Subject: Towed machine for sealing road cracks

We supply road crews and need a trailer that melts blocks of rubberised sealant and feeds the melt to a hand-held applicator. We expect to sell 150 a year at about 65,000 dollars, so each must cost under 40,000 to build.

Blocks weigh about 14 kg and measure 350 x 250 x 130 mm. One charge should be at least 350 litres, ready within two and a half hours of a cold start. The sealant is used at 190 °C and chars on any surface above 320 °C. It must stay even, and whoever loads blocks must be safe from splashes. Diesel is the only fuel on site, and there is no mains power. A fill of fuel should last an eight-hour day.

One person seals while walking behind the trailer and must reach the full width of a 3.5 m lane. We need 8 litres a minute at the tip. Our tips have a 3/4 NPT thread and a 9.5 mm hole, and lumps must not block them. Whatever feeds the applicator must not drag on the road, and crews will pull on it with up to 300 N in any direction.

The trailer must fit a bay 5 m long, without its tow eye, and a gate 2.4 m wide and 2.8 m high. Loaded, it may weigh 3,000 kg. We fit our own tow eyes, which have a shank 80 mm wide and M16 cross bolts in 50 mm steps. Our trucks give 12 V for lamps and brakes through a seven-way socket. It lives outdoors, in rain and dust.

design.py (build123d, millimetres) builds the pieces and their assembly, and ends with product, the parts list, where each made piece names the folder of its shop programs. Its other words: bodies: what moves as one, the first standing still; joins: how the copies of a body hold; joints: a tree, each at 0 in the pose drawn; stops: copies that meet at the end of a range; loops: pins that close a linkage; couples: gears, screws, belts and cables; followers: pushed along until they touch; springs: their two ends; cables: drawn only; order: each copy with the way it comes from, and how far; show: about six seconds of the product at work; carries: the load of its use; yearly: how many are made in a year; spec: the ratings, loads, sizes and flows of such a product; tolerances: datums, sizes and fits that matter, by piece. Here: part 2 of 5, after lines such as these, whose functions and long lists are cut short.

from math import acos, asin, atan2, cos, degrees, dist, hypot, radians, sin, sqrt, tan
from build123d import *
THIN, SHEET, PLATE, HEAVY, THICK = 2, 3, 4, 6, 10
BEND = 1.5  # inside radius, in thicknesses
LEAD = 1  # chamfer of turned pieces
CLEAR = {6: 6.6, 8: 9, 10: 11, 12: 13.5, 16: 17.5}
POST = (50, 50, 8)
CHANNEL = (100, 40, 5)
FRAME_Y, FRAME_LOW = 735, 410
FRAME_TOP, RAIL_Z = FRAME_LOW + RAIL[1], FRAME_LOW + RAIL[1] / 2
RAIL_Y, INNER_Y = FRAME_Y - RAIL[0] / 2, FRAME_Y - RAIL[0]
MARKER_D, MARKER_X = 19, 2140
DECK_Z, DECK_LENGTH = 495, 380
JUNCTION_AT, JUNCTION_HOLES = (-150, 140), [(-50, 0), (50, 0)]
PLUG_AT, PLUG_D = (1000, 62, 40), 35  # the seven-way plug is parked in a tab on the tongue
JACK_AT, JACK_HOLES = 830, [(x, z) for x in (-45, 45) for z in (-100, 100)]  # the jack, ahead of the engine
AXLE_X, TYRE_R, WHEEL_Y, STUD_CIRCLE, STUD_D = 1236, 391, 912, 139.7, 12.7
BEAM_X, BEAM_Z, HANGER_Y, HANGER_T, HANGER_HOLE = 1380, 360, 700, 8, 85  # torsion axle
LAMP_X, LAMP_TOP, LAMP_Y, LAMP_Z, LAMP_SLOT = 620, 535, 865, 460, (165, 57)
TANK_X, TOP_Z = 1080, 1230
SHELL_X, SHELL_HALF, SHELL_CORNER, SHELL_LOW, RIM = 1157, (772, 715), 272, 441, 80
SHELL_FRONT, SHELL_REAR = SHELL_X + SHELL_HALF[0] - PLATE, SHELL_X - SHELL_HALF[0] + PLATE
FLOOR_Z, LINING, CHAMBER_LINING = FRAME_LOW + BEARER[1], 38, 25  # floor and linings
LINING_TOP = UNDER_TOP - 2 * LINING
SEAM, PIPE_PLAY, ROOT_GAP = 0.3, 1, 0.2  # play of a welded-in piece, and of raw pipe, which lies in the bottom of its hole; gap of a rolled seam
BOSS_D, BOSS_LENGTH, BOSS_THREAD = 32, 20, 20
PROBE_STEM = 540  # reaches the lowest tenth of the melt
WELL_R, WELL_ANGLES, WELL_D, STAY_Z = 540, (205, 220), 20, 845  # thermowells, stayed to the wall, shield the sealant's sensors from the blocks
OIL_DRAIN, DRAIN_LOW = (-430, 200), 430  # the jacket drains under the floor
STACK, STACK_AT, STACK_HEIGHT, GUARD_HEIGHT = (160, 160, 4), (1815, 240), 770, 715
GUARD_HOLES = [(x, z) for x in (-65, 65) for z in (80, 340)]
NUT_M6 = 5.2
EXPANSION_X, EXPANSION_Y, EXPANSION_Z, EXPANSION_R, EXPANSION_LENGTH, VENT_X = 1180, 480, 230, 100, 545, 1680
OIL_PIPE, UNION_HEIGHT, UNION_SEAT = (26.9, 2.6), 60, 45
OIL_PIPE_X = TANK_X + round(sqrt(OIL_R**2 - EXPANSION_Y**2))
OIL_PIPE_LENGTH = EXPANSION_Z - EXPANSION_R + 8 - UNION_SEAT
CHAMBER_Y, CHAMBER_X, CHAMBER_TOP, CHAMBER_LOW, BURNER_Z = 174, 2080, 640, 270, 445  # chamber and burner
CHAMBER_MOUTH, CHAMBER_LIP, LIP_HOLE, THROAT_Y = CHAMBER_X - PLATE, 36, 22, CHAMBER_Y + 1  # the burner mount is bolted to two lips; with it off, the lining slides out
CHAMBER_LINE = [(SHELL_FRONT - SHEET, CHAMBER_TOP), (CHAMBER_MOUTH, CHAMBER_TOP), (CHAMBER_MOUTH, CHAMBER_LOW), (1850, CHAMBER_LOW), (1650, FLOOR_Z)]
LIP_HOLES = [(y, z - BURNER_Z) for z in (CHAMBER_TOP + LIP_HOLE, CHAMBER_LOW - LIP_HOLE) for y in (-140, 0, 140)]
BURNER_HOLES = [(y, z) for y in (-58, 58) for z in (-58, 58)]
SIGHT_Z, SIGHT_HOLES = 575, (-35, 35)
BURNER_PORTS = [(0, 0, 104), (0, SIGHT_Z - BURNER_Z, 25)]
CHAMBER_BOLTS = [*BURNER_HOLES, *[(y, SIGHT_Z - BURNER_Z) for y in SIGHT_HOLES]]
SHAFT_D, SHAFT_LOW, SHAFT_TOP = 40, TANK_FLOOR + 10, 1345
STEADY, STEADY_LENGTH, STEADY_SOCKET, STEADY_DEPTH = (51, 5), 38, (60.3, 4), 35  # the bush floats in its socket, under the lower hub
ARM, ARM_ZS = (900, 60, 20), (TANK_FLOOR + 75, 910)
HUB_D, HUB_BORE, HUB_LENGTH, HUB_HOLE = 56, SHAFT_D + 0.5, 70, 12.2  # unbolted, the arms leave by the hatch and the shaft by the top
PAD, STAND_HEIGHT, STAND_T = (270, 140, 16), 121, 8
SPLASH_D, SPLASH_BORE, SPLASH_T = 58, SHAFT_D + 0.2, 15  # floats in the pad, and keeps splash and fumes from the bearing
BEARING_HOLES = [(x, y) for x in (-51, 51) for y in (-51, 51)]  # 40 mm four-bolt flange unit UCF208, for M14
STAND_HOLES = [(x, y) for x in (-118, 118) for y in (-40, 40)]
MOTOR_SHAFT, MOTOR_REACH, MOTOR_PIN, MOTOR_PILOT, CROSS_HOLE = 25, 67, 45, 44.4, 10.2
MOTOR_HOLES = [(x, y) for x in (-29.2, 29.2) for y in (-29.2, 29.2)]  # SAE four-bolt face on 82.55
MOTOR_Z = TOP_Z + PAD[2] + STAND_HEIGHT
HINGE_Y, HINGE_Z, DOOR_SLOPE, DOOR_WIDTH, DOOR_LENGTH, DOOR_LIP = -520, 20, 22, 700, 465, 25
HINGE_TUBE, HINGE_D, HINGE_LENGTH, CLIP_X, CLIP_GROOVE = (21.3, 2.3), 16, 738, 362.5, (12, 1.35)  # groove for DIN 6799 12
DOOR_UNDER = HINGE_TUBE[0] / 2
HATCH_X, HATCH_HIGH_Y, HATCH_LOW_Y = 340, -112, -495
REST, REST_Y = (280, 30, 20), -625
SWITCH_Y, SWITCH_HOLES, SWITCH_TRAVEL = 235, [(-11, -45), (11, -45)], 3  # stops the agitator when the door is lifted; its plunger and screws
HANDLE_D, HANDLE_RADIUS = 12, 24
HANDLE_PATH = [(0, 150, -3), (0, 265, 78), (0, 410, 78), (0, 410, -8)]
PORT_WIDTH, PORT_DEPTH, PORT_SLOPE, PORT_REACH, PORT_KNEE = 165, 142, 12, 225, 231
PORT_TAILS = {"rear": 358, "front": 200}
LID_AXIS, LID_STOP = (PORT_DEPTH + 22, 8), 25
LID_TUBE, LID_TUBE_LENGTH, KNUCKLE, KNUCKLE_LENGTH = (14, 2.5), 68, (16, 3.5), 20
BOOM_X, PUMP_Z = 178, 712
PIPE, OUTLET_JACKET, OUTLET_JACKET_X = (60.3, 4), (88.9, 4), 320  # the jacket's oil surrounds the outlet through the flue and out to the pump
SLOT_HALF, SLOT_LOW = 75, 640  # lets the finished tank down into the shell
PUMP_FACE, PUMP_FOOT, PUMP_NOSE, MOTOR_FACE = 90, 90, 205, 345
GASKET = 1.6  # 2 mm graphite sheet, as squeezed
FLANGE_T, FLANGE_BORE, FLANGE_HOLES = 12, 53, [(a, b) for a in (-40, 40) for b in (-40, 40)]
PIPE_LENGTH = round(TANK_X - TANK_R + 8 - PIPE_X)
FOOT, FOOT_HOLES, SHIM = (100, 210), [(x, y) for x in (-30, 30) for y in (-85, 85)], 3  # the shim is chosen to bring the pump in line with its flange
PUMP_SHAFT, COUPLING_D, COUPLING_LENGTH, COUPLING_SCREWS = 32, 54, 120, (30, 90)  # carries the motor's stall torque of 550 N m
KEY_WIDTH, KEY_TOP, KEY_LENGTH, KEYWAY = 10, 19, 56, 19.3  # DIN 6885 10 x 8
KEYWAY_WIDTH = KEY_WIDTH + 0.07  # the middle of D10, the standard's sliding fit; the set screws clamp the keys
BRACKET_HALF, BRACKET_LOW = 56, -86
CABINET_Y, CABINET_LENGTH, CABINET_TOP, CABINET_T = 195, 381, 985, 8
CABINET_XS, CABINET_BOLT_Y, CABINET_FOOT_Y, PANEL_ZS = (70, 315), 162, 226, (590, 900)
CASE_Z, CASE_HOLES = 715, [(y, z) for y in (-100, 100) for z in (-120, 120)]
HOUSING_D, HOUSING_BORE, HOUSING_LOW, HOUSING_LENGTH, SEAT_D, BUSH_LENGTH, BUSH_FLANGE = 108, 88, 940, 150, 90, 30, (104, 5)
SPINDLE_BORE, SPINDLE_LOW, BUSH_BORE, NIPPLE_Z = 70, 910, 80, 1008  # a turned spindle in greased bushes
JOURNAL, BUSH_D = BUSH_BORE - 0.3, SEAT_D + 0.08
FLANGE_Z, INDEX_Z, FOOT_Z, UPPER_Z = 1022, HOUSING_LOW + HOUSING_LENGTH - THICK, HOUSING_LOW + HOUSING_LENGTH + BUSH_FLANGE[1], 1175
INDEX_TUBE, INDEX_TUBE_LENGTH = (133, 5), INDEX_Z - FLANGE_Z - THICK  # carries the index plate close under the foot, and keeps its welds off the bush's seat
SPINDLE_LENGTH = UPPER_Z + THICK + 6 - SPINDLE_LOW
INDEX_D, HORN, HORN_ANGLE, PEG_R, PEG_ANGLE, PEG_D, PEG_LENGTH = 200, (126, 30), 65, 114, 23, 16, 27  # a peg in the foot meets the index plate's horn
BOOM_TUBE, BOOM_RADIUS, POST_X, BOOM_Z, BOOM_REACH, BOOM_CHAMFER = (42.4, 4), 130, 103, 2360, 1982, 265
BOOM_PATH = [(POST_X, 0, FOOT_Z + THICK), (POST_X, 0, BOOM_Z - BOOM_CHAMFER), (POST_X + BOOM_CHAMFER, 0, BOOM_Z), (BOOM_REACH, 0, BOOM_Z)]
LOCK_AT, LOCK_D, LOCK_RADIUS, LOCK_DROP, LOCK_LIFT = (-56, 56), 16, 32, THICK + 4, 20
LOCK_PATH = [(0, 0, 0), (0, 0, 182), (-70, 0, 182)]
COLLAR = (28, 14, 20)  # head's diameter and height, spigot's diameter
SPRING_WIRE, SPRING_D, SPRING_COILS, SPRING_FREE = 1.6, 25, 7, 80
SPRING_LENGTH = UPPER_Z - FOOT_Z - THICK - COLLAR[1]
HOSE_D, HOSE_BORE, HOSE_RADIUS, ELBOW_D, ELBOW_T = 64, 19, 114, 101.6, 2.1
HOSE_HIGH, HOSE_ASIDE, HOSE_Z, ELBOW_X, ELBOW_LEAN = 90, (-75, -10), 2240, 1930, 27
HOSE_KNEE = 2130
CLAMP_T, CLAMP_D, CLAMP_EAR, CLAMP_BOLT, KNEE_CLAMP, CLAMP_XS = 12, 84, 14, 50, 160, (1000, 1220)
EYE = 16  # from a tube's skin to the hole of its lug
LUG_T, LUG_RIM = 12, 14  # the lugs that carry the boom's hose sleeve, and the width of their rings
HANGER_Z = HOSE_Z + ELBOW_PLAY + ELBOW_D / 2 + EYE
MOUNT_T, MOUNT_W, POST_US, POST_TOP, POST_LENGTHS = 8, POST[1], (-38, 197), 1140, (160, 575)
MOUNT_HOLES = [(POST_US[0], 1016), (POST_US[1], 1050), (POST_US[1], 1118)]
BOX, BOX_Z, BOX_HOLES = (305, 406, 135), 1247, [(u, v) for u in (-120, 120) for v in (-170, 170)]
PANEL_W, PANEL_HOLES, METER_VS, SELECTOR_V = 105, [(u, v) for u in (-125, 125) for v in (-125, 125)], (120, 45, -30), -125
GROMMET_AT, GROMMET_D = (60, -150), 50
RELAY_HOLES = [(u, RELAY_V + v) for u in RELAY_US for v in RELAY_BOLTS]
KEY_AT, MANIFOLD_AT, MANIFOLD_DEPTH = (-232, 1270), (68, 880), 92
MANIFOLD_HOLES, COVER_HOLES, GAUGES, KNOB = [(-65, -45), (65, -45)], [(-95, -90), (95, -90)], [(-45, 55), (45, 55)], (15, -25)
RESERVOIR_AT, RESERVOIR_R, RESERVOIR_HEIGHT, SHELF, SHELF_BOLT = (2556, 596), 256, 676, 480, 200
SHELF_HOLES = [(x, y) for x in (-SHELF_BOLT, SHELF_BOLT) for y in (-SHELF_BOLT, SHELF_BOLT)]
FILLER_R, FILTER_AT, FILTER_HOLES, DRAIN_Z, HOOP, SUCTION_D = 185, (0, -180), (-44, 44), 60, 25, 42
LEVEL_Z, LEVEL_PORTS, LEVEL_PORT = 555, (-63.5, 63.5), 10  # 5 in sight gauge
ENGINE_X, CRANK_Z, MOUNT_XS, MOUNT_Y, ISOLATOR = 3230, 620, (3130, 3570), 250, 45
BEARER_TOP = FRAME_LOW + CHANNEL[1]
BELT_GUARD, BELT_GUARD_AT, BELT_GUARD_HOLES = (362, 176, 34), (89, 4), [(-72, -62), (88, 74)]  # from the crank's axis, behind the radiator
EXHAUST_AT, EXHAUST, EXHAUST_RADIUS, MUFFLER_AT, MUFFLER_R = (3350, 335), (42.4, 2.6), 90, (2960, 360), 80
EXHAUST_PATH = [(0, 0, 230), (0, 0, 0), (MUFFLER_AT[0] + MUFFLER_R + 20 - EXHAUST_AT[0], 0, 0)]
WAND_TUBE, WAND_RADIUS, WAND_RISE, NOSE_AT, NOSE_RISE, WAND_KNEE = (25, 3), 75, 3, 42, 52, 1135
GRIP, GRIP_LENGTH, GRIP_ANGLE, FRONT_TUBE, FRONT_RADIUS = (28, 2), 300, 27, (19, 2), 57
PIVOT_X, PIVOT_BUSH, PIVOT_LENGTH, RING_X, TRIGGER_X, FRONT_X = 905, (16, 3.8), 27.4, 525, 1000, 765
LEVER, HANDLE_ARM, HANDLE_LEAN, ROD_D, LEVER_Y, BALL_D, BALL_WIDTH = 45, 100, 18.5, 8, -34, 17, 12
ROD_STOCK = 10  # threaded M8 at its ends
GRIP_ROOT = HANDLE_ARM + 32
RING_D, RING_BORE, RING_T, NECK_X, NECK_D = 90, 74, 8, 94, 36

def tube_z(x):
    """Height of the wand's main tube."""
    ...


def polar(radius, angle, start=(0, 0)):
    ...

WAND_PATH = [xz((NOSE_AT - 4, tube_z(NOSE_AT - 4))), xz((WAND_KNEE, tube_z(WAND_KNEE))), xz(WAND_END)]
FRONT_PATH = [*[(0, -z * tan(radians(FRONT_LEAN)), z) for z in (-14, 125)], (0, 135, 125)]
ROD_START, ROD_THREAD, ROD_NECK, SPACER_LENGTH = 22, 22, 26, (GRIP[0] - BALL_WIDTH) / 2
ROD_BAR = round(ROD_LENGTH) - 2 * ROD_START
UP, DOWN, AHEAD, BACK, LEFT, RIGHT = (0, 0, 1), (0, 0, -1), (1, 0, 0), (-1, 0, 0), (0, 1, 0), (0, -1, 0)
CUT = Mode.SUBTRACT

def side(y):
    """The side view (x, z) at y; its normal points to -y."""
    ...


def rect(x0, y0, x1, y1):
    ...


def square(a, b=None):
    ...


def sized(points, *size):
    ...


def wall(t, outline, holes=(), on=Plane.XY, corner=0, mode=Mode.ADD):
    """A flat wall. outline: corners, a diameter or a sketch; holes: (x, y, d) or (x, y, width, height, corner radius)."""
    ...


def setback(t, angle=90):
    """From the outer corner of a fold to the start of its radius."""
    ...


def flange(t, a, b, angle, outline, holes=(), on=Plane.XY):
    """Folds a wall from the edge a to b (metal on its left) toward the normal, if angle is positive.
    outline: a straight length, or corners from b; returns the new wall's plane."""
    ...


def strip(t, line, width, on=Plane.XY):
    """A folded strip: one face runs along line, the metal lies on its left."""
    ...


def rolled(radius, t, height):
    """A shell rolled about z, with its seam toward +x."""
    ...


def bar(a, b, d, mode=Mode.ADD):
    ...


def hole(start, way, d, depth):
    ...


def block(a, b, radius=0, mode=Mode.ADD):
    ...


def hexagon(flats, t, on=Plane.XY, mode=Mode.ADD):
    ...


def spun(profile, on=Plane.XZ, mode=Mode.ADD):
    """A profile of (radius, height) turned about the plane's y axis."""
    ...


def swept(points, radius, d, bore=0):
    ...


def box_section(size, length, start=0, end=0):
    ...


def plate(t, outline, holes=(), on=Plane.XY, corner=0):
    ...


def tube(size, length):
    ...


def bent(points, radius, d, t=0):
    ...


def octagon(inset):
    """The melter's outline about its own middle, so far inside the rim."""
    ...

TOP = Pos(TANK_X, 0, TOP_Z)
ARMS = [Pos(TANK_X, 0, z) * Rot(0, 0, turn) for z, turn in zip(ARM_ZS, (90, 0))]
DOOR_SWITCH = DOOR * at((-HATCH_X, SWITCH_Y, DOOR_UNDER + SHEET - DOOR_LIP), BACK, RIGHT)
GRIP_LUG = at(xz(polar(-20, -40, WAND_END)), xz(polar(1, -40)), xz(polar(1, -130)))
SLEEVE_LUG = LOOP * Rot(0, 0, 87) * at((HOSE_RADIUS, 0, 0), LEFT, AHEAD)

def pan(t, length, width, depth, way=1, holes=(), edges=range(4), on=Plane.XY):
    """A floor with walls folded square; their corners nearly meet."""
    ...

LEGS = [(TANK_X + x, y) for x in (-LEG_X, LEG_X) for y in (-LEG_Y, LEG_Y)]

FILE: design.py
def make_insulation():
    low, skin = FLOOR_Z + PLATE, PLATE + SHEET
    with BuildPart() as part:
        wall(LINING_TOP - low, octagon(skin), on=Plane.XY.offset(low), corner=6)
        for s in (-1, 1):
            block((-800, s * INNER_Y, 0), (800, s * 800, FRAME_TOP), mode=CUT)
        wall(800, octagon(skin + LINING), on=Plane.XY.offset(FRAME_TOP + LINING), mode=CUT)
        wall(800, octagon(SHELL_HALF[1] - INNER_Y + LINING), on=Plane.XY.offset(low + LINING), mode=CUT)
        block((CHAMBER_LINE[-1][0] + 10 - SHELL_X, -CHAMBER_Y - 5, 0), (800, CHAMBER_Y + 5, CHAMBER_TOP + 1), mode=CUT)
        for x, y in LEGS:
            block((x - SHELL_X - 35, y - 35, 0), (x - SHELL_X + 35, y + 35, FRAME_TOP), mode=CUT)
        block((-SHELL_HALF[0], -SLOT_HALF, SLOT_LOW), (60 - SHELL_HALF[0], SLOT_HALF, TOP_Z), mode=CUT)
        hole((TANK_X - SHELL_X + OIL_DRAIN[0], OIL_DRAIN[1], low), UP, BOSS_D + 1, LINING)
    return part.part


def chamber_points(points):
    return [(x - CHAMBER_X, z - BURNER_Z) for x, z in points]


def lipped_wall(line, holes):
    with BuildPart() as part:
        strip(PLATE, chamber_points(line), 2 * CHAMBER_Y, side(CHAMBER_Y))
        for y, z in holes:
            hole((-PLATE, y, z), BACK, CLEAR[8], PLATE)
    return part.part

def make_chamber_wrap():
    knee, end = map(Vector, CHAMBER_LINE[-2:])
    start, x = tuple(end + (knee - end).normalized() * 4.3)[:2], CHAMBER_MOUTH - PLATE
    return lipped_wall([start, CHAMBER_LINE[-2], (x, CHAMBER_LOW), (x, CHAMBER_LOW - CHAMBER_LIP)], LIP_HOLES[3:])


def make_chamber_top():
    x = CHAMBER_MOUTH - PLATE
    return lipped_wall([(x, CHAMBER_TOP + CHAMBER_LIP), (x, CHAMBER_TOP), CHAMBER_LINE[0]], LIP_HOLES[:3])


def make_burner_mount():
    y = CHAMBER_Y + PLATE
    outline = rect(-y, CHAMBER_LOW - CHAMBER_LIP - BURNER_Z, y, CHAMBER_TOP + CHAMBER_LIP - BURNER_Z)
    return plate(PLATE, outline, [*BURNER_PORTS, *sized(CHAMBER_BOLTS + LIP_HOLES, CLEAR[8])], corner=6)


def make_burner_pad():
    return plate(THICK, rect(-100, -100, 100, 160), [*BURNER_PORTS, *sized(CHAMBER_BOLTS, 8)], corner=10)


def make_chamber_side():
    return plate(PLATE, chamber_points([*CHAMBER_LINE, (CHAMBER_LINE[0][0], FLOOR_Z)]), on=side(PLATE / 2))


def make_chamber_lining():  # laps the boards of the shell's floor and wall, so that no steel faces the flame
    x, top, low, t = CHAMBER_MOUTH, CHAMBER_TOP - PLATE, CHAMBER_LOW + PLATE, CHAMBER_LINING
    throat_x, throat_z = SHELL_FRONT - SHEET - LINING, FLOOR_Z + PLATE + LINING
    with BuildPart() as part:
        outer = [(throat_x, top), (x, top), (x, low), (1852, low), (1662, FLOOR_Z - 5), (1662, throat_z), (throat_x, throat_z)]
        wall(2 * CHAMBER_Y, chamber_points(outer), on=side(CHAMBER_Y), corner=7)
        inner = [(1660, top - t), (x - t, top - t), (x - t, low + t), (1862, low + t), (1660, throat_z)]
        wall(2 * (CHAMBER_Y - t), chamber_points(inner), on=side(CHAMBER_Y - t), mode=CUT)
        for y, z, d in BURNER_PORTS:
            hole((0, y, z), BACK, d, 40)
    return part.part


def make_inspection_cover():
    return plate(PLATE, square(104, 50), [(y, 0, CLEAR[8]) for y in SIGHT_HOLES], corner=4)


def make_burner_hood():
    with BuildPart() as part:
        half, length = 240 - setback(SHEET), 490
        outline = [(0, 0), (length, 0), (length, 170), (length - 150, 170), (0, 25)]
        wall(SHEET, rect(0, -half, length, half))
        flange(SHEET, (0, -half), (length, -half), -90, outline)
        flange(SHEET, (length, half), (0, half), -90, [(length - x, y) for x, y in outline])
    return part.part


def make_stack():
    with BuildPart() as part:
        box_section(STACK, STACK_HEIGHT)
        for u, z in GUARD_HOLES:
            hole((z, -STACK[0] / 2, u), LEFT, CLEAR[6], STACK[2])
            hole((z, u, STACK[0] / 2), DOWN, CLEAR[6], STACK[2])
    return part.part


def make_stack_guard():
    return plate(THIN, rect(-85, 4, 85, GUARD_HEIGHT), sized(GUARD_HOLES, CLEAR[6]), corner=4)


def make_stack_cap():
    half, drop, length = STACK[0] / 2 - BEND * THIN, 168, 278
    outline = [(0, 0), (length, 0), (length, 45), (length / 2 + 80, drop), (length / 2 - 80, drop), (0, 45)]
    with BuildPart() as part:
        wall(THIN, square(length, 2 * half))
        flange(THIN, (-length / 2, -half), (length / 2, -half), -90, outline)
        flange(THIN, (length / 2, half), (-length / 2, half), -90, outline)
    return part.part


def make_expansion_shell():
    with BuildPart() as part:
        rolled(EXPANSION_R - SHEET, SHEET, EXPANSION_LENGTH)
        hole((0, 0, OIL_PIPE_X - EXPANSION_X), RIGHT, OIL_PIPE[0] + SEAM, EXPANSION_R)
        hole((0, 0, VENT_X - EXPANSION_X), LEFT, BOSS_D + SEAM, EXPANSION_R)
    return part.part


def make_expansion_end():
    r, low = EXPANSION_R + 3, setback(PLATE) - EXPANSION_Z
    with BuildSketch() as outline:
        Circle(r)
        Polygon(*rect(-r, low, r, 0), align=None)
    with BuildPart() as part:
        wall(PLATE, outline.sketch, on=Plane.YZ)
        flange(PLATE, (-r, low), (r, low), -90, 30, on=Plane.YZ)
    return part.part


def make_oil_pipe():
    return tube(OIL_PIPE, OIL_PIPE_LENGTH)


def make_boss():
    return plate(BOSS_LENGTH, BOSS_D, [(0, 0, BOSS_THREAD)])


# ---------------------------------------------------------------- agitator

SOCKET = SHAFT_TOP - MOTOR_Z + MOTOR_REACH + 3


def make_agitator_shaft():
    with BuildPart() as part:
        length = SHAFT_TOP - SHAFT_LOW
        wall(length, SHAFT_D)
        r = MOTOR_SHAFT / 2
        spun([(0, length), (r, length), (r, length - SOCKET), (0, length - SOCKET - r * tan(radians(31)))], mode=CUT)
        hole((0, -SHAFT_D / 2, MOTOR_Z - MOTOR_PIN - SHAFT_LOW), LEFT, CROSS_HOLE, SHAFT_D)
        for arm, z in zip(ARMS, ARM_ZS):
            way = Plane(arm).x_dir
            hole(Vector(0, 0, z - SHAFT_LOW) - way * SHAFT_D / 2, way, HUB_HOLE, SHAFT_D)
    return part.part


def make_steady_bush():
    return tube(STEADY, STEADY_LENGTH)


def make_steady_socket():
    return tube(STEADY_SOCKET, STEADY_DEPTH)


def make_arm_hub():
    with BuildPart() as part:
        wall(HUB_LENGTH, HUB_D, [(0, 0, HUB_BORE)], Plane.XY.offset(-HUB_LENGTH / 2))
        hole((-HUB_D / 2, 0, 0), AHEAD, HUB_HOLE, HUB_D)
    return part.part


def make_agitator_arm():
    return plate(ARM[2], square(*ARM[:2]), on=side(-HUB_D / 2), corner=8)


def make_paddle():
    with BuildPart() as part:
        strip(HEAVY, [(0, 30), (0, -30), (28, -58)], 330, Plane.YZ.offset(180))
    return part.part


def make_bearing_pad():
    return plate(PAD[2], square(*PAD[:2]), [(0, 0, SPLASH_D + 2), *sized(BEARING_HOLES, 14), *sized(STAND_HOLES, 10)], corner=8)


def make_splash_ring():
    return plate(SPLASH_T, SPLASH_D, [(0, 0, SPLASH_BORE)])

def make_motor_stand():
    with BuildPart() as part:
        x, h, end = 72, STAND_HEIGHT, PAD[0] / 2
        strip(STAND_T, [(-end, 0), (-x, 0), (-x, h - STAND_T), (x, h - STAND_T), (x, 0), (end, 0)], 116, side(58))
        for u, v, d in [(0, 0, MOTOR_PILOT + 0.4), *sized(MOTOR_HOLES + STAND_HOLES, CLEAR[10])]:
            hole((u, v, 0), UP, d, h)
    return part.part


# ---------------------------------------------------------------- door and return ports

def hatch_height(y):
    """The underside of the shut door above the tank's top."""
    return HINGE_Z + DOOR_UNDER / cos(radians(DOOR_SLOPE)) + (y - HINGE_Y) * tan(radians(DOOR_SLOPE))


def make_hatch():
    half, start = HATCH_X - setback(SHEET), HATCH_HIGH_Y - setback(SHEET)
    high, run = hatch_height(start), start - HATCH_LOW_Y
    outline = [(0, 0), (high, 0), (hatch_height(HATCH_LOW_Y), run), (0, run)]
    with BuildPart() as part:
        back = side(HATCH_HIGH_Y)
        wall(SHEET, rect(-half, 0, half, high), on=back)
        screws = [(TOP.inverse() * DOOR_SWITCH * Pos(p)).position for p in SWITCH_HOLES]
        flange(SHEET, (-half, high), (-half, 0), 90, outline, [(p.Z, start - p.Y, CLEAR[6]) for p in screws], back)
        flange(SHEET, (half, 0), (half, high), 90, [(high - u, v) for u, v in outline], on=back)
    return part.part


def make_hatch_sill():
    return plate(SHEET, rect(SHEET - HATCH_X, 0, HATCH_X - SHEET, hatch_height(HATCH_LOW_Y) - 0.5), on=side(HATCH_LOW_Y + SHEET))


def make_hinge_lug():
    with BuildSketch() as outline:
        Circle(22)
        Polygon(*rect(-22, -HINGE_Z, 22, 0), align=None)
        Polygon(*rect(-30, -40, 30, -HINGE_Z), align=None, mode=CUT)
    return plate(THICK, outline.sketch, [(0, 0, HINGE_D + 0.5)], Plane.YZ.offset(-THICK / 2))


def make_hinge_rod():
    r, end, root = HINGE_D / 2, HINGE_LENGTH / 2, CLIP_GROOVE[0] / 2
    half = [(r, CLIP_X), (root, CLIP_X), (root, CLIP_X + CLIP_GROOVE[1]), (r, CLIP_X + CLIP_GROOVE[1]), (r, end - LEAD), (r - LEAD, end), (0, end)]
    with BuildPart() as part:
        spun([*half, *[(x, -z) for x, z in half[::-1]]])
    return part.part


def make_hinge_tube():
    return tube(HINGE_TUBE, DOOR_WIDTH + 2)


def make_door():
    half, end, lip = DOOR_WIDTH / 2 - setback(SHEET), DOOR_LENGTH - setback(SHEET), DOOR_LIP - setback(SHEET)
    with BuildPart() as part:
        under = Plane.XY.offset(DOOR_UNDER)
        wall(SHEET, [(-half + 8, -3), (half - 8, -3), (half - 8, 20), (half, 20), (half, end), (-half, end), (-half, 20), (-half + 8, 20)], on=under)
        for a, b in (((half, 20), (half, end)), ((half, end), (-half, end)), ((-half, end), (-half, 20))):
            flange(SHEET, a, b, -90, lip, on=under)
    return part.part


def make_door_handle():
    return bent(HANDLE_PATH, HANDLE_RADIUS, HANDLE_D)


def make_block_holder():
    with BuildPart() as part:
        strip(SHEET, [(165, DOOR_UNDER), (125, DOOR_UNDER), (125, DOOR_UNDER - 50)], 460, Plane.YZ.offset(-230))
    return part.part


def make_door_rest():
    return plate(REST[2], square(*REST[:2]), corner=12)


def port_line(name):
    """The roof of a return port, from its mouth to the tank's top."""
    mouth, tail = polar(PORT_DEPTH, 90 + PORT_SLOPE, polar(PORT_REACH, PORT_SLOPE)), PORT_TAILS[name]
    knee = min(tail, PORT_KNEE)
    height = mouth[1] - (mouth[0] + knee) * tan(radians(PORT_SLOPE))
    return [mouth, *[(-x, height) for x in sorted({knee, tail})], (-tail, 0)]


def make_port_roof(name):
    with BuildPart() as part:
        strip(SHEET, port_line(name), PORT_WIDTH - 2 * SHEET, side(PORT_WIDTH / 2 - SHEET))
    return part.part


def make_port_side(name):
    return plate(SHEET, [*port_line(name), (0, 0), polar(PORT_REACH, PORT_SLOPE)], on=side(SHEET / 2))


def make_port_floor():
    return plate(SHEET, rect(0, SHEET - PORT_WIDTH / 2, PORT_REACH, PORT_WIDTH / 2 - SHEET))


def make_port_mouth():
    return plate(SHEET, rect(-100, -35, 100, LID_AXIS[0] + LID_STOP), [(0, PORT_DEPTH / 2, PORT_WIDTH - 16, PORT_DEPTH - 16, 10)], corner=15)


def make_port_lid():
    with BuildPart() as part:
        edge = sqrt((LID_TUBE[0] / 2) ** 2 - (LID_AXIS[1] - SHEET) ** 2)
        x, top = LID_TUBE_LENGTH / 2, LID_AXIS[0]
        wall(SHEET, [(-88, -8), (88, -8), (88, top - 14), (x, top - 14), (x, top - edge), (-x, top - edge), (-x, top - 14), (-88, top - 14)])
        flange(SHEET, (-88, -8), (88, -8), 60, [(0, 0), (176, 0), (150, 35), (26, 35)])
    return part.part


def make_lid_tube():
    return tube(LID_TUBE, LID_TUBE_LENGTH)


def make_knuckle():
    return tube(KNUCKLE, KNUCKLE_LENGTH)


# ---------------------------------------------------------------- pump and cabinet

def make_outlet_pipe():
    return tube(PIPE, PIPE_LENGTH)


def make_pipe_flange():
    return plate(FLANGE_T, square(115), [(0, 0, FLANGE_BORE), *sized(FLANGE_HOLES, CLEAR[10])], corner=15)


def make_pump_gasket():
    return plate(GASKET, square(115), [(0, 0, FLANGE_BORE), *sized(FLANGE_HOLES, CLEAR[10])], corner=15)


def make_pump_stand():
    with BuildPart() as part:
        height = PUMP_Z - PUMP_FOOT - SHIM - DECK_Z
        strip(HEAVY, [(135, 0), (135, height), (-135, height), (-135, 0)], 100, Plane.YZ.offset(-50))
        with BuildSketch(Plane.XY.offset(height)), Locations(*FOOT_HOLES):
            SlotCenterToCenter(8, CLEAR[10])
        extrude(amount=-HEAVY, mode=CUT)
    return part.part


def make_pump_shim():
    return plate(SHIM, square(*FOOT), sized(FOOT_HOLES, CLEAR[10]), corner=8)


def make_motor_bracket():
    """Piloted on the pump; the motor finds its centre on the coupling before its bolts are tightened."""
    with BuildPart() as part:
        strip(HEAVY, [(-MOTOR_FACE, BRACKET_HALF), (-MOTOR_FACE, BRACKET_LOW), (-PUMP_NOSE, BRACKET_LOW), (-PUMP_NOSE, BRACKET_HALF)], 2 * BRACKET_HALF, Plane.YZ.offset(-BRACKET_HALF))
        for y, holes in ((HEAVY - MOTOR_FACE, [(0, 0, COUPLING_D + 2), *sized(MOTOR_HOLES, CLEAR[10] + 1)]), (-PUMP_NOSE, [(0, 0, MOTOR_PILOT + SEAM), *sized(FLANGE_HOLES, CLEAR[10])])):
            for x, z, d in holes:
                hole((x, y, z), RIGHT, d, HEAVY)
    return part.part


def make_bracket_side():  # with a window for the spanner
    window = (-(MOTOR_FACE + PUMP_NOSE) / 2, -35, 70, 50, 15)
    return plate(HEAVY, rect(1 - MOTOR_FACE, BRACKET_LOW + 1, -PUMP_NOSE - 1, 30), [window], Plane.YZ.offset(-HEAVY / 2), 12)


def make_coupling():
    with BuildPart() as part:
        wall(COUPLING_LENGTH, COUPLING_D, [(0, 0, PUMP_SHAFT)])
        block((0, -KEYWAY_WIDTH / 2, 0), (KEYWAY, KEYWAY_WIDTH / 2, COUPLING_LENGTH), mode=CUT)
        for z in COUPLING_SCREWS:
            hole((KEYWAY, 0, z), AHEAD, 8, COUPLING_D / 2)
    return part.part


def cabinet_side(slot):
    back, top = setback(HEAVY), CABINET_TOP - CABINET_T - DECK_Z
    x0, x1, reach = THIN + back, CABINET_LENGTH - 9, CABINET_Y - CABINET_BOLT_Y - back
    feet = [(x0, BOOM_X - 66), (BOOM_X + 66, x1)] if slot else [(x0, x1)]
    gap = [(BOOM_X - 66, back), (BOOM_X - 66, PUMP_Z - DECK_Z + 66), (BOOM_X + 66, PUMP_Z - DECK_Z + 66), (BOOM_X + 66, back)] if slot else []
    with BuildPart() as part:
        face = side(HEAVY - CABINET_Y)
        wall(HEAVY, [(x0, back), *gap, (x1, back), (x1, top - back), (x0, top - back)], on=face)
        flange(HEAVY, (x1, top - back), (x0, top - back), -90, 42, [(x - x0, reach, CLEAR[10]) for x in CABINET_XS], face)
        flange(HEAVY, (x0, top - back), (x0, back), -90, 38, [(z - DECK_Z - back, reach, 6) for z in PANEL_ZS], face)
        for a, b in feet:
            flange(HEAVY, (a, back), (b, back), 90, 44, [(b - x, CABINET_FOOT_Y - CABINET_Y - BEND * HEAVY, CLEAR[10]) for x in CABINET_XS if a < x < b], face)
    return part.part


def make_right_panel():
    return cabinet_side(True)


def make_left_panel():
    return mirror(cabinet_side(False), Plane.XZ)


def make_rear_panel():
    holes = [(s * CABINET_BOLT_Y, z - CASE_Z) for s in (-1, 1) for z in PANEL_ZS] + CASE_HOLES
    return plate(THIN, rect(4 - CABINET_Y, DECK_Z + 2 - CASE_Z, CABINET_Y - 4, CABINET_TOP - CABINET_T - 1 - CASE_Z), sized(holes, CLEAR[6]), Plane.YZ, 4)


def make_cabinet_top():
    holes = [(0, 0, HOUSING_D + SEAM), *[(x - BOOM_X, s * CABINET_BOLT_Y, CLEAR[10]) for x in CABINET_XS for s in (-1, 1)]]
    return plate(CABINET_T, rect(-BOOM_X, -CABINET_Y, CABINET_LENGTH - BOOM_X, CABINET_Y), holes, corner=6)


# ---------------------------------------------------------------- boom

def make_pivot_plate():
    return plate(THICK, square(250), [(0, 0, HOUSING_D + SEAM)], corner=6)


def make_housing_flange():
    return plate(THICK, square(200), [(0, 0, HOUSING_D + SEAM)], corner=15)


def make_index_tube():
    return tube(INDEX_TUBE, INDEX_TUBE_LENGTH)


def make_index_plate():  # one hole, for the road; elsewhere the lock pin rides on the plate
    with BuildSketch() as outline:
        Circle(INDEX_D / 2)
        with Locations(polar(HORN[0] / 2, HORN_ANGLE)):
            Rectangle(*HORN, rotation=HORN_ANGLE)
    return plate(THICK, outline.sketch, [(0, 0, HOUSING_D + 1), (*LOCK_AT, CLEAR[LOCK_D])])


def make_stop_peg():
    return plate(PEG_LENGTH, PEG_D)


def make_pivot_housing():
    with BuildPart() as part:
        wall(HOUSING_LENGTH, HOUSING_D, [(0, 0, HOUSING_BORE)])
        hole((0, 0, 0), UP, SEAT_D, BUSH_LENGTH + 2)
        hole((0, 0, HOUSING_LENGTH), DOWN, SEAT_D, BUSH_LENGTH + 2)
        hole((0, 0, NIPPLE_Z - HOUSING_LOW), BACK, 6, HOUSING_D)
    return part.part


def make_pivot_bush():
    with BuildPart() as part:
        bore, outer, rim = BUSH_BORE / 2, BUSH_D / 2, BUSH_FLANGE[0] / 2
        spun([(bore, BUSH_FLANGE[1]), (rim, BUSH_FLANGE[1]), (rim, 0), (outer, 0), (outer, LEAD - BUSH_LENGTH), (outer - LEAD, -BUSH_LENGTH), (bore, -BUSH_LENGTH)])
    return part.part


def make_spindle():
    bore, r = SPINDLE_BORE / 2, JOURNAL / 2
    with BuildPart() as part:
        spun([(bore, 0), (r - LEAD, 0), (r, LEAD), (r, SPINDLE_LENGTH - LEAD), (r - LEAD, SPINDLE_LENGTH), (bore, SPINDLE_LENGTH)])
    return part.part


def make_boom_foot():
    outline = [(-88, -88), (88, -88), (140, -35), (140, 35), (88, 88), (-88, 88)]
    return plate(THICK, outline, [(0, 0, JOURNAL + SEAM), (*LOCK_AT, LOCK_D + 0.5), (*polar(PEG_R, PEG_ANGLE), PEG_D + SEAM)], corner=12)


def make_boom_collar():
    with BuildSketch() as outline:
        Circle(102)
        Polygon((55, -85), (190, -22), (190, 22), (55, 85), align=None)
    return plate(THICK, outline.sketch, [(0, 0, JOURNAL + SEAM), (POST_X, 0, BOOM_TUBE[0] + SEAM), (*LOCK_AT, LOCK_D + 0.5)])


def make_boom_tube():
    return bent(BOOM_PATH, BOOM_RADIUS, *BOOM_TUBE)


def make_boom_brace():
    r = BOOM_TUBE[0] / 2
    post, under = POST_X + r, BOOM_Z - r
    rise = BOOM_Z - BOOM_CHAMFER - POST_X - r * sqrt(2)
    outline = [(post, UPPER_Z + THICK), (185, UPPER_Z + THICK), (185, 1610), (1270, under), (985, under), (605, 2080), (545, 2125),
               (343, 343 + rise), (158, 158 + rise), (345, 1905), (post, 1757)]
    return plate(HEAVY, outline, on=side(HEAVY / 2))


def make_placard_frame():
    with BuildSketch() as outline:
        RectangleRounded(262, 262, 8, rotation=45)
        with BuildSketch(mode=CUT):
            Rectangle(232, 232, rotation=45)
            with Locations((0, 50), (0, -50)):
                Rectangle(400, 10, mode=CUT)
    return plate(THIN, outline.sketch, on=Plane.XZ)


def ring_plate(t, bore, outer, reach, d):
    """A ring on a neck, with a saddle for a tube of diameter d that lies reach away along x."""
    with BuildSketch() as outline:
        Circle(outer / 2)
        Polygon(*rect(0, -0.45 * d, reach - 0.3 * d, 0.45 * d), align=None)
        with Locations((reach, 0)):
            Circle(d / 2 + 0.1, mode=CUT)
    return plate(t, outline.sketch, [(0, 0, bore)], Plane.XY.offset(-t / 2))


KNEE_GAP = (HOSE_KNEE - BOOM_Z + BOOM_CHAMFER + POST_X) / sqrt(2)


def half_clamp(screw, reach=0):
    """Half a ring with two ears; with a reach, it stands on the boom's tube."""
    with BuildPart() as part:
        add(ring_plate(CLAMP_T, HOSE_D, CLAMP_D, reach, BOOM_TUBE[0]) if reach else plate(CLAMP_T, CLAMP_D, [(0, 0, HOSE_D)], Plane.XY.offset(-CLAMP_T / 2)))
        for s in (-1, 1):
            block((0, s * HOSE_D / 2, -CLAMP_T / 2), (CLAMP_EAR, s * (CLAMP_BOLT + 8), CLAMP_T / 2))
            hole((0, s * CLAMP_BOLT, 0), AHEAD, screw, CLAMP_EAR)
        split(bisect_by=Plane.YZ)
    return part.part


def make_knee_clamp():
    return half_clamp(6, KNEE_GAP)


def make_hose_clamp():
    return half_clamp(6, hypot(*HOSE_ASIDE))


def make_clamp_cap():
    return half_clamp(CLEAR[6])


def make_lug(d):
    """An eye with a saddle for a tube of diameter d."""
    with BuildSketch() as outline:
        Circle(11)
        Polygon(*rect(0, -11, EYE + d / 2 - sqrt(d**2 / 4 - 100), 11), align=None)
        with Locations((d / 2 + EYE, 0)):
            Circle(d / 2 + 0.02, mode=CUT)
    return plate(HEAVY, outline.sketch, [(0, 0, CLEAR[8])], Plane.XY.offset(-HEAVY / 2))


def make_ring_lug(d, bore, reach):
    """An eye cut as one with a ring for a tube of diameter d, whose axis lies reach away along x."""
    with BuildSketch() as outline:
        Circle(11)
        Polygon(*rect(0, -11, reach, 11), align=None)
        with Locations((reach, 0)):
            Circle(d / 2 + LUG_RIM)
    return plate(LUG_T, outline.sketch, [(0, 0, CLEAR[8]), (reach, 0, bore)], Plane.XY.offset(-LUG_T / 2))


def make_boom_lug():
    return make_ring_lug(BOOM_TUBE[0], BOOM_TUBE[0] + SEAM, BOOM_Z - HANGER_Z)


def make_sleeve_ring():  # lies against half the wall at the sleeve's end, for a corner weld
    return make_ring_lug(ELBOW_D, ELBOW_D - ELBOW_T, ELBOW_D / 2 + EYE)


def make_lock_pin():
    return bent(LOCK_PATH, LOCK_RADIUS, LOCK_D)


COLLAR_LENGTH = UPPER_Z - FOOT_Z - THICK - LOCK_LIFT


def make_lock_collar():
    with BuildPart() as part:
        wall(COLLAR[1], COLLAR[0])
        wall(COLLAR_LENGTH, COLLAR[2])
        hole((0, 0, 0), UP, LOCK_D + 0.1, COLLAR_LENGTH)
        hole((-COLLAR[0] / 2, 0, COLLAR[1] / 2), AHEAD, 5, COLLAR[0] / 2)
    return part.part


def make_lock_spring():
    return tube((SPRING_D, SPRING_WIRE), SPRING_LENGTH)


# ---------------------------------------------------------------- controls and reservoirs

def make_control_post(k):
    with BuildPart() as part:
        box_section(POST, POST_LENGTHS[k])
        for u, z in MOUNT_HOLES:
            if u == POST_US[k]:
                hole((POST_TOP - z, 0, POST[1] / 2), DOWN, 8, POST[2])
    return part.part


def make_control_mount():
    u, v = MANIFOLD_AT
    outline = [(u - 126, v - 112), (u + 160, v - 112), (u + 160, 1145), (168, 1145), (168, 1480), (-168, 1480), (-168, 1330), (-290, 1330), (-290, 1125), (-168, 1125), (-168, 1030), (u - 126, 1030)]
    holes = [*[(a, b + BOX_Z, 8) for a, b in BOX_HOLES], *[(a, b + BOX_Z, 6) for a, b in RELAY_HOLES], *[(a + u, b + v, 8) for a, b in MANIFOLD_HOLES], *[(KEY_AT[0] + a, KEY_AT[1], CLEAR[6]) for a in (-25, 25)]]
    return plate(MOUNT_T, outline, [*holes, *sized(MOUNT_HOLES, CLEAR[8]), (GROMMET_AT[0], GROMMET_AT[1] + BOX_Z, GROMMET_D), (110, v - 8, 56, 30, 15)], Plane.XY.offset(-MOUNT_T), 6)


def make_inner_panel():
    return plate(THIN, square(285, 385), [*sized(PANEL_HOLES, CLEAR[6]), *[(0, v, 92, 45, 1) for v in METER_VS], (0, SELECTOR_V, 22.3)], corner=6)


def make_manifold_cover():
    with BuildPart() as part:
        face, top = Plane.XY.offset(MANIFOLD_DEPTH), 112 - setback(THIN)
        wall(THIN, rect(-126, -112, 126, top), [*sized(GAUGES, 66), (*KNOB, 44), (-25, -15, 34), *sized(COVER_HOLES, CLEAR[6])], face)
        flange(THIN, (126, top), (-126, top), -90, MANIFOLD_DEPTH - 6, on=face)
    return part.part


def make_reservoir_base():
    return plate(HEAVY, square(SHELF - 16), sized(SHELF_HOLES, CLEAR[10]), Plane.XY.offset(-HEAVY), 12)

def make_reservoir_shell(turn, d, level_ports=()):
    with BuildPart() as part:
        rolled(RESERVOIR_R - SHEET, SHEET, RESERVOIR_HEIGHT - PLATE)
        hole((0, 0, DRAIN_Z), (*polar(1, turn), 0), d + SEAM, RESERVOIR_R)
        for z in level_ports:
            hole((0, 0, LEVEL_Z + z), LEFT, LEVEL_PORT, RESERVOIR_R)
    return part.part


def make_reservoir_floor():
    return plate(SHEET, 2 * (RESERVOIR_R - SHEET) - SEAM)


def make_reservoir_hoop():
    with BuildPart() as part:
        rolled(RESERVOIR_R + 0.1, THIN, HOOP)
    return part.part

def make_diesel_lid():
    return plate(PLATE, 2 * RESERVOIR_R, [(FILLER_R + 20, 0, 40)])


def make_oil_lid():
    return plate(PLATE, 2 * RESERVOIR_R, [(FILLER_R - 15, 0, 40), (*FILTER_AT, 66)])


def make_filter_pad():
    return plate(FLANGE_T, square(116, 90), [(0, 0, 66), *[(x, 0, 8) for x in FILTER_HOLES]], corner=30)


def make_belt_guard():
    with BuildPart() as part:
        pan(THIN, *BELT_GUARD, holes=[(BELT_GUARD_AT[0] - y, z - BELT_GUARD_AT[1], CLEAR[8]) for y, z in BELT_GUARD_HOLES])
    return part.part


def make_exhaust_pipe():
    return bent(EXHAUST_PATH, EXHAUST_RADIUS, *EXHAUST)


def make_muffler_hanger():
    x = MOUNT_XS[0] - CHANNEL[0] / 2 - MUFFLER_AT[0]
    with BuildSketch() as outline:
        Polygon((10, 40), (65, 10), (x, FRAME_LOW - MUFFLER_AT[1]), (x, BEARER_TOP - MUFFLER_AT[1]), (10, BEARER_TOP - MUFFLER_AT[1]), align=None)
        Circle(MUFFLER_R + 0.1, mode=CUT)
    return plate(HEAVY, outline.sketch, on=side(HEAVY / 2))


# ---------------------------------------------------------------- wand

def make_wand_tube():
    with BuildPart() as part:
        swept(WAND_PATH, WAND_RADIUS, WAND_TUBE[0], WAND_TUBE[0] - 2 * WAND_TUBE[1])
        hole((TRIGGER_X, -20, tube_z(TRIGGER_X)), LEFT, CLEAR[6], 40)
    return part.part


def make_wand_nose():
    with BuildSketch() as outline:
        with Locations((0, NOSE_RISE / 2)):
            SlotCenterToCenter(NOSE_RISE, 48, rotation=90)
    return plate(THICK, outline.sketch, [(0, 0, 27.2), (0, tube_z(NOSE_AT + THICK / 2), WAND_TUBE[0] + 0.8)], Plane.YZ)


def make_wand_ring():
    return ring_plate(RING_T, RING_BORE, RING_D, tube_z(RING_X - RING_T / 2), WAND_TUBE[0])


def make_pivot_tube():
    return tube(PIVOT_BUSH, PIVOT_LENGTH)


def make_front_handle():
    return bent(FRONT_PATH, FRONT_RADIUS, *FRONT_TUBE)


def make_handle_cheek():
    with BuildSketch() as outline:
        with Locations((0, GRIP_ROOT / 2)):
            SlotCenterToCenter(GRIP_ROOT, 30, rotation=90)
        with Locations(polar(35, 90 + GRIP_ANGLE, (0, GRIP_ROOT))):
            SlotCenterToCenter(70, 20, rotation=90 + GRIP_ANGLE)
    return plate(PLATE, outline.sketch, [(0, 0, 8.4), (0, HANDLE_ARM, 8.4)], side(PLATE / 2))


def make_handle_grip():
    return tube(GRIP, GRIP_LENGTH)


HOOKS = [(place * Pos(d / 2 + EYE + 4, 0, 0)).position for place, d in ((GRIP_LUG, WAND_TUBE[0]), (SLEEVE_LUG, ELBOW_D))]
HOOK, HOSE_SPRING = 12, (16, 1.6)
HOSE_SPRING_LENGTH = round((HOOKS[1] - HOOKS[0]).length) - 2 * HOOK
HOSE_SPRING_COILS = round(0.75 * HOSE_SPRING_LENGTH / HOSE_SPRING[1])
HOSE_SPRING_FREE = (HOSE_SPRING_COILS + 1) * HOSE_SPRING[1]


def make_hose_spring():
    return tube(HOSE_SPRING, HOSE_SPRING_LENGTH)


def make_valve_rod():
    r = ROD_D / 2
    end = [(0, 0), (r - LEAD, 0), (r, LEAD), (r, ROD_NECK), (ROD_STOCK / 2, ROD_NECK + LEAD)]
    with BuildPart() as part:
        spun([*end, *[(x, ROD_BAR - z) for x, z in end[::-1]]])
    return part.part


def make_rod_spacer():
    return tube(PIVOT_BUSH, SPACER_LENGTH)


# ---------------------------------------------------------------- bought units, to their outside sizes

def make_bolt(d, length):
    flats, height = {6: (10, 4), 8: (13, 5.3), 10: (16, 6.4), 12: (18, 7.5), 14: (21, 8.8), 16: (24, 10)}[d]
    with BuildPart() as part:
        hexagon(flats, height)
        wall(-length, d)
    return part.part


def make_nut(d, locking=True):
    flats, height, ring = {6: (10, NUT_M6, 1.8), 8: (13, 6.8, 2.4), 10: (16, 8.4, 3), 12: (18, 10.8, 3.6), 16: (24, 14.8, 4.8)}[d]
    with BuildPart() as part:
        hexagon(flats, height)
        wall(height + ring * locking, 0.9 * flats)
        hole((0, 0, 0), UP, d, 2 * height)
    return part.part


def make_thin_nut():
    return plate(4, [polar(13 / sqrt(3), 60 * k) for k in range(6)], [(0, 0, ROD_D)])


def make_e_clip():
    with BuildPart() as part:
        wall(1.3, 23, [(0, 0, CLIP_GROOVE[0])])
        block((0, -5, 0), (12, 5, 1.3), mode=CUT)
    return part.part


def make_axle():
    with BuildPart() as part:
        x, z = BEAM_X - AXLE_X, BEAM_Z - TYRE_R
        wall(1520, [(x + a, z + b) for a, b in square(64)], on=side(760), corner=8)
        for s in (-1, 1):
            y = s * (HANGER_Y + HANGER_T)
            block((x - 120, y, z - 36), (x + 120, y + s * 8, FRAME_LOW - TYRE_R - 6))
            block((x - 120, y + s * 5, FRAME_LOW - TYRE_R - 6), (x + 120, y + s * 22, FRAME_LOW - TYRE_R))
            bar((x, s * 760, z), (x, s * 802, z), 56)
            wall(35, [(-25, -32), (x + 25, z - 30), (x + 25, z + 30), (-25, 32)], on=side(s * 784.5 + 17.5), corner=20)
            bar((0, s * 802, 0), (0, s * 812, 0), 290)
            bar((0, s * 802, 0), (0, s * (WHEEL_Y + 55), 0), 44)
            for u in (-1, 1):
                hole((x + u * HANGER_HOLE, y, z), (0, s, 0), CLEAR[16], 8)
    return part.part


STUDS = [polar(STUD_CIRCLE / 2, 60 * k) for k in range(6)]
SEAT = [(7.5, 2), (7.5 + 5 * tan(radians(30)), 7)]  # the nuts' 60 degree cone


def make_hub():
    with BuildPart() as part:
        spun([(22.1, -99), (140, -99), (140, -25), (92, -15), (92, 0), (46, 0), (44, 62), (33, 62), (33, 92), (26, 100), (0, 100), (0, 56), (22.1, 56)])
        for x, y in STUDS:
            bar((x, y, 0), (x, y, 26), STUD_D)
    return part.part


def make_rim():
    with BuildPart() as part:
        spun([(47, 0), (112, 0), (135, 18), (196, 18), (196, -84), (216, -92), (216, -84), (203, -80), (203, 80), (216, 84), (216, 92), (196, 84), (190, 24), (133, 24), (110, 6), (47, 6)])
        for x, y in STUDS:
            spun([(0, 0), (7.5, 0), *SEAT, (0, SEAT[1][1])], Plane((x, y, 0), AHEAD, RIGHT), CUT)
    return part.part


def make_wheel_nut():
    with BuildPart() as part:
        spun([(0, SEAT[0][1]), *SEAT, (0, SEAT[1][1])])
        hexagon(21, 14, Plane.XY.offset(SEAT[1][1]))
        hole((0, 0, 0), UP, STUD_D, 30)
    return part.part


def make_tyre():
    half = [(203, 80), (216, 84), (222, 104), (255, 117), (350, 117), (378, 108), (TYRE_R, 85)]
    with BuildPart() as part:
        with BuildSketch(Plane.XZ) as section:
            Polygon(*half, *[(r, -z) for r, z in half[::-1]], align=None)
            fillet(section.vertices().filter_by(lambda v: v.X > 240), 30)
        revolve(axis=Axis.Z)
    return part.part


def make_jack_body():
    with BuildPart() as part:
        wall(HEAVY, square(130, 245), sized(JACK_HOLES, CLEAR[12]), side(2 * HEAVY), 8)
        wall(480, rect(-28.5, 2 * HEAVY - 1, 28.5, 2 * HEAVY + 56), on=Plane.XY.offset(-235), corner=4)
        block((-25.2, 14.3, -235), (25.2, 64.7, 225), mode=CUT)
        swept([(0, 60, 236), (0, 125, 236), (0, 125, 110), (0, 215, 110)], 18, 12)
    return part.part


def make_jack_leg():
    with BuildPart() as part:
        wall(HEAVY, rect(-75, -10, 75, 90), on=Plane.XY.offset(-RAIL_Z), corner=15)
        wall(480, rect(-25, 14.5, 25, 64.5), [(0, 39.5, 44, 44, 2)], Plane.XY.offset(HEAVY - RAIL_Z), 4)
    return part.part


def barb(d, t):
    """The outside of a rubber grommet in a hole of diameter d through a wall of t."""
    return [(d / 2 - 1, -t - 5), (d / 2 + 0.8, -t - 1), (d / 2 + 0.8, -t), (d / 2 + 0.2, -t), (d / 2 + 0.2, 0)]


def make_marker_lamp():
    with BuildPart() as part:
        spun([(0, -14), (6, -14), *barb(MARKER_D, PLATE), (14, 0), (14, 3), (9, 9), (0, 11)])
    return part.part


def make_tail_lamp():
    with BuildPart() as part:
        for grow, z, t in ((0.4, 0, -35), (1.6, -THIN, -3), (20, 0, 5), (-8, 0, 11)):
            with BuildSketch(Plane.XY.offset(z)):
                SlotOverall(LAMP_SLOT[0] + grow, LAMP_SLOT[1] + grow)
            extrude(amount=t)
    return part.part


def make_reflector():
    return plate(6, square(112, 48), corner=23)


def make_junction_box():
    with BuildPart() as part:
        wall(40, square(140, 80), corner=6)
        wall(8, square(146, 86), on=Plane.XY.offset(40), corner=8)
        for u, v in JUNCTION_HOLES:
            hole((u, v, 0), UP, 6, 18)
    return part.part


def make_trailer_plug():
    with BuildPart() as part:
        spun([(0, -45), (PLUG_D / 2, -45), (PLUG_D / 2, 0), (23, 0), (23, 45), (10, 75), (0, 75)])
    return part.part


def make_breakaway_switch():
    with BuildPart() as part:
        wall(4, rect(-12, -12, 60, 12), [(0, 0, CLEAR[6])], corner=4)
        block((18, -16, 2), (105, 16, 28), 4)
        bar((100, 0, 15), (120, 0, 15), 14)
    return part.part


def make_burner():
    with BuildPart() as part:
        wall(HEAVY, 195, sized(BURNER_HOLES, CLEAR[8]))
        bar((0, 0, -33), (0, 0, 110), 102)
        bar((-55, -15, 200), (55, -15, 200), 215)
        block((-55, 20, 95), (55, 105, 270), 6)
        block((-50, 100, 110), (50, 165, 230), 12)
        bar((55, -15, 200), (185, -15, 200), 105)
        bar((-55, -15, 200), (-95, -15, 200), 130)
        block((-165, -55, 160), (-90, 30, 240), 8)
        hole((0, 0, -45), UP, 92, 120)
    return part.part


def make_probe(stem, head):
    with BuildPart() as part:
        wall(-stem, 8)
        wall(-14, BOSS_THREAD)
        hexagon(27, 10)
        if head == "dial":
            wall(30, 10)
            bar((-9, 0, 60), (9, 0, 60), 76)
        elif head == "handle":
            wall(55, 14)
            bar((0, -30, 55), (0, 30, 55), 12)
        elif head == "reset":
            wall(60, 20)
            block((-22, -22, 60), (22, 22, 110), 4)
            wall(116, 10)
        else:
            wall(24, 16)
    return part.part


def make_thermowell():
    with BuildPart() as part:
        wall(BOSS_LENGTH, BOSS_D)
        wall(BOSS_LENGTH - PROBE_STEM - 8, WELL_D)
        hole((0, 0, BOSS_LENGTH), DOWN, BOSS_THREAD, 16)
        hole((0, 0, BOSS_LENGTH), DOWN, 8.5, PROBE_STEM + 2)
    return part.part


def make_oil_union():
    with BuildPart() as part:
        wall(UNION_HEIGHT, 36)
        hexagon(50, 22, Plane.XY.offset(19))
        hole((0, 0, 0), UP, 21, UNION_HEIGHT)
        hole((0, 0, UNION_SEAT), UP, OIL_PIPE[0] + SEAM, UNION_HEIGHT)
    return part.part


def make_grease_nipple():
    with BuildPart() as part:
        spun([(0, -5.5), (3, -5.5), (3, 3), (2, 5), (3.25, 7), (3.25, 8), (2, 10), (0, 10)])
        hexagon(7, 3)
    return part.part


def make_breather():
    with BuildPart() as part:
        wall(-14, BOSS_THREAD)
        hexagon(27, 10)
        swept([(0, 0, 0), (0, 0, 42), (0, -62, 42), (0, -62, 12)], 22, 24, 12)
        hole((0, 0, -14), UP, 12, 24)
    return part.part


def make_suction_stub():
    with BuildPart() as part:
        wall(75, SUCTION_D)
        hexagon(50, 14, Plane.XY.offset(22))
        hole((0, 0, 0), UP, 32, 75)
    return part.part


def make_door_switch():
    with BuildPart() as part:
        block((-20, -62, 0), (20, -10, 26), 2)
        hole((0, -10, 9), RIGHT, 12.2, 20)
        for x, y in SWITCH_HOLES:
            hole((x, y, 0), UP, 6, 14)
    return part.part


def make_switch_plunger():
    with BuildPart() as part:
        spun([(0, SWITCH_TRAVEL - 30), (6, SWITCH_TRAVEL - 30), (6, -3), (2, 0), (0, 0)], Plane.XY.offset(9))
    return part.part


def make_plug():
    with BuildPart() as part:
        wall(-14, BOSS_THREAD)
        hexagon(27, 8)
    return part.part


def make_bearing_housing():
    with BuildPart() as part:
        wall(15, square(130), sized(BEARING_HOLES, 16), corner=14)
        wall(36, 96)
        hole((0, 0, 0), UP, 53.2, 36)
    return part.part


def make_bearing_ring():
    with BuildPart() as part:
        wall(49, 53, [(0, 0, SHAFT_D + 0.02)], Plane.XY.offset(2))
        hole((0, 0, 44), RIGHT, 8, 30)
    return part.part


def make_motor(length, shaft):
    with BuildPart() as part:
        wall(-3, MOTOR_PILOT)
        wall(62, square(84), corner=10)
        wall(length - 18, 80)
        wall(length, 72)
        block((-30, 40, 12), (30, 54, 58), 3)
        for k in range(4):
            bar((*polar(26, 45 + 90 * k), length), (*polar(26, 45 + 90 * k), length + 6), 14)
        hole((0, 0, -3), UP, shaft + 0.1, 43)
        for x, y in MOTOR_HOLES:
            hole((x, y, 0), UP, 10, 20)
    return part.part


def make_cross_drilled_shaft(start, end, pin):
    with BuildPart() as part:
        bar((0, 0, start), (0, 0, end), MOTOR_SHAFT - 0.04)
        hole((0, -20, pin), LEFT, CROSS_HOLE, 40)
    return part.part


def make_keyed_shaft(start, end, key):
    with BuildPart() as part:
        bar((0, 0, start), (0, 0, end), PUMP_SHAFT - 0.04)
        block((0, 0.02 - KEY_WIDTH / 2, key), (KEY_TOP, KEY_WIDTH / 2 - 0.02, key + KEY_LENGTH))
    return part.part
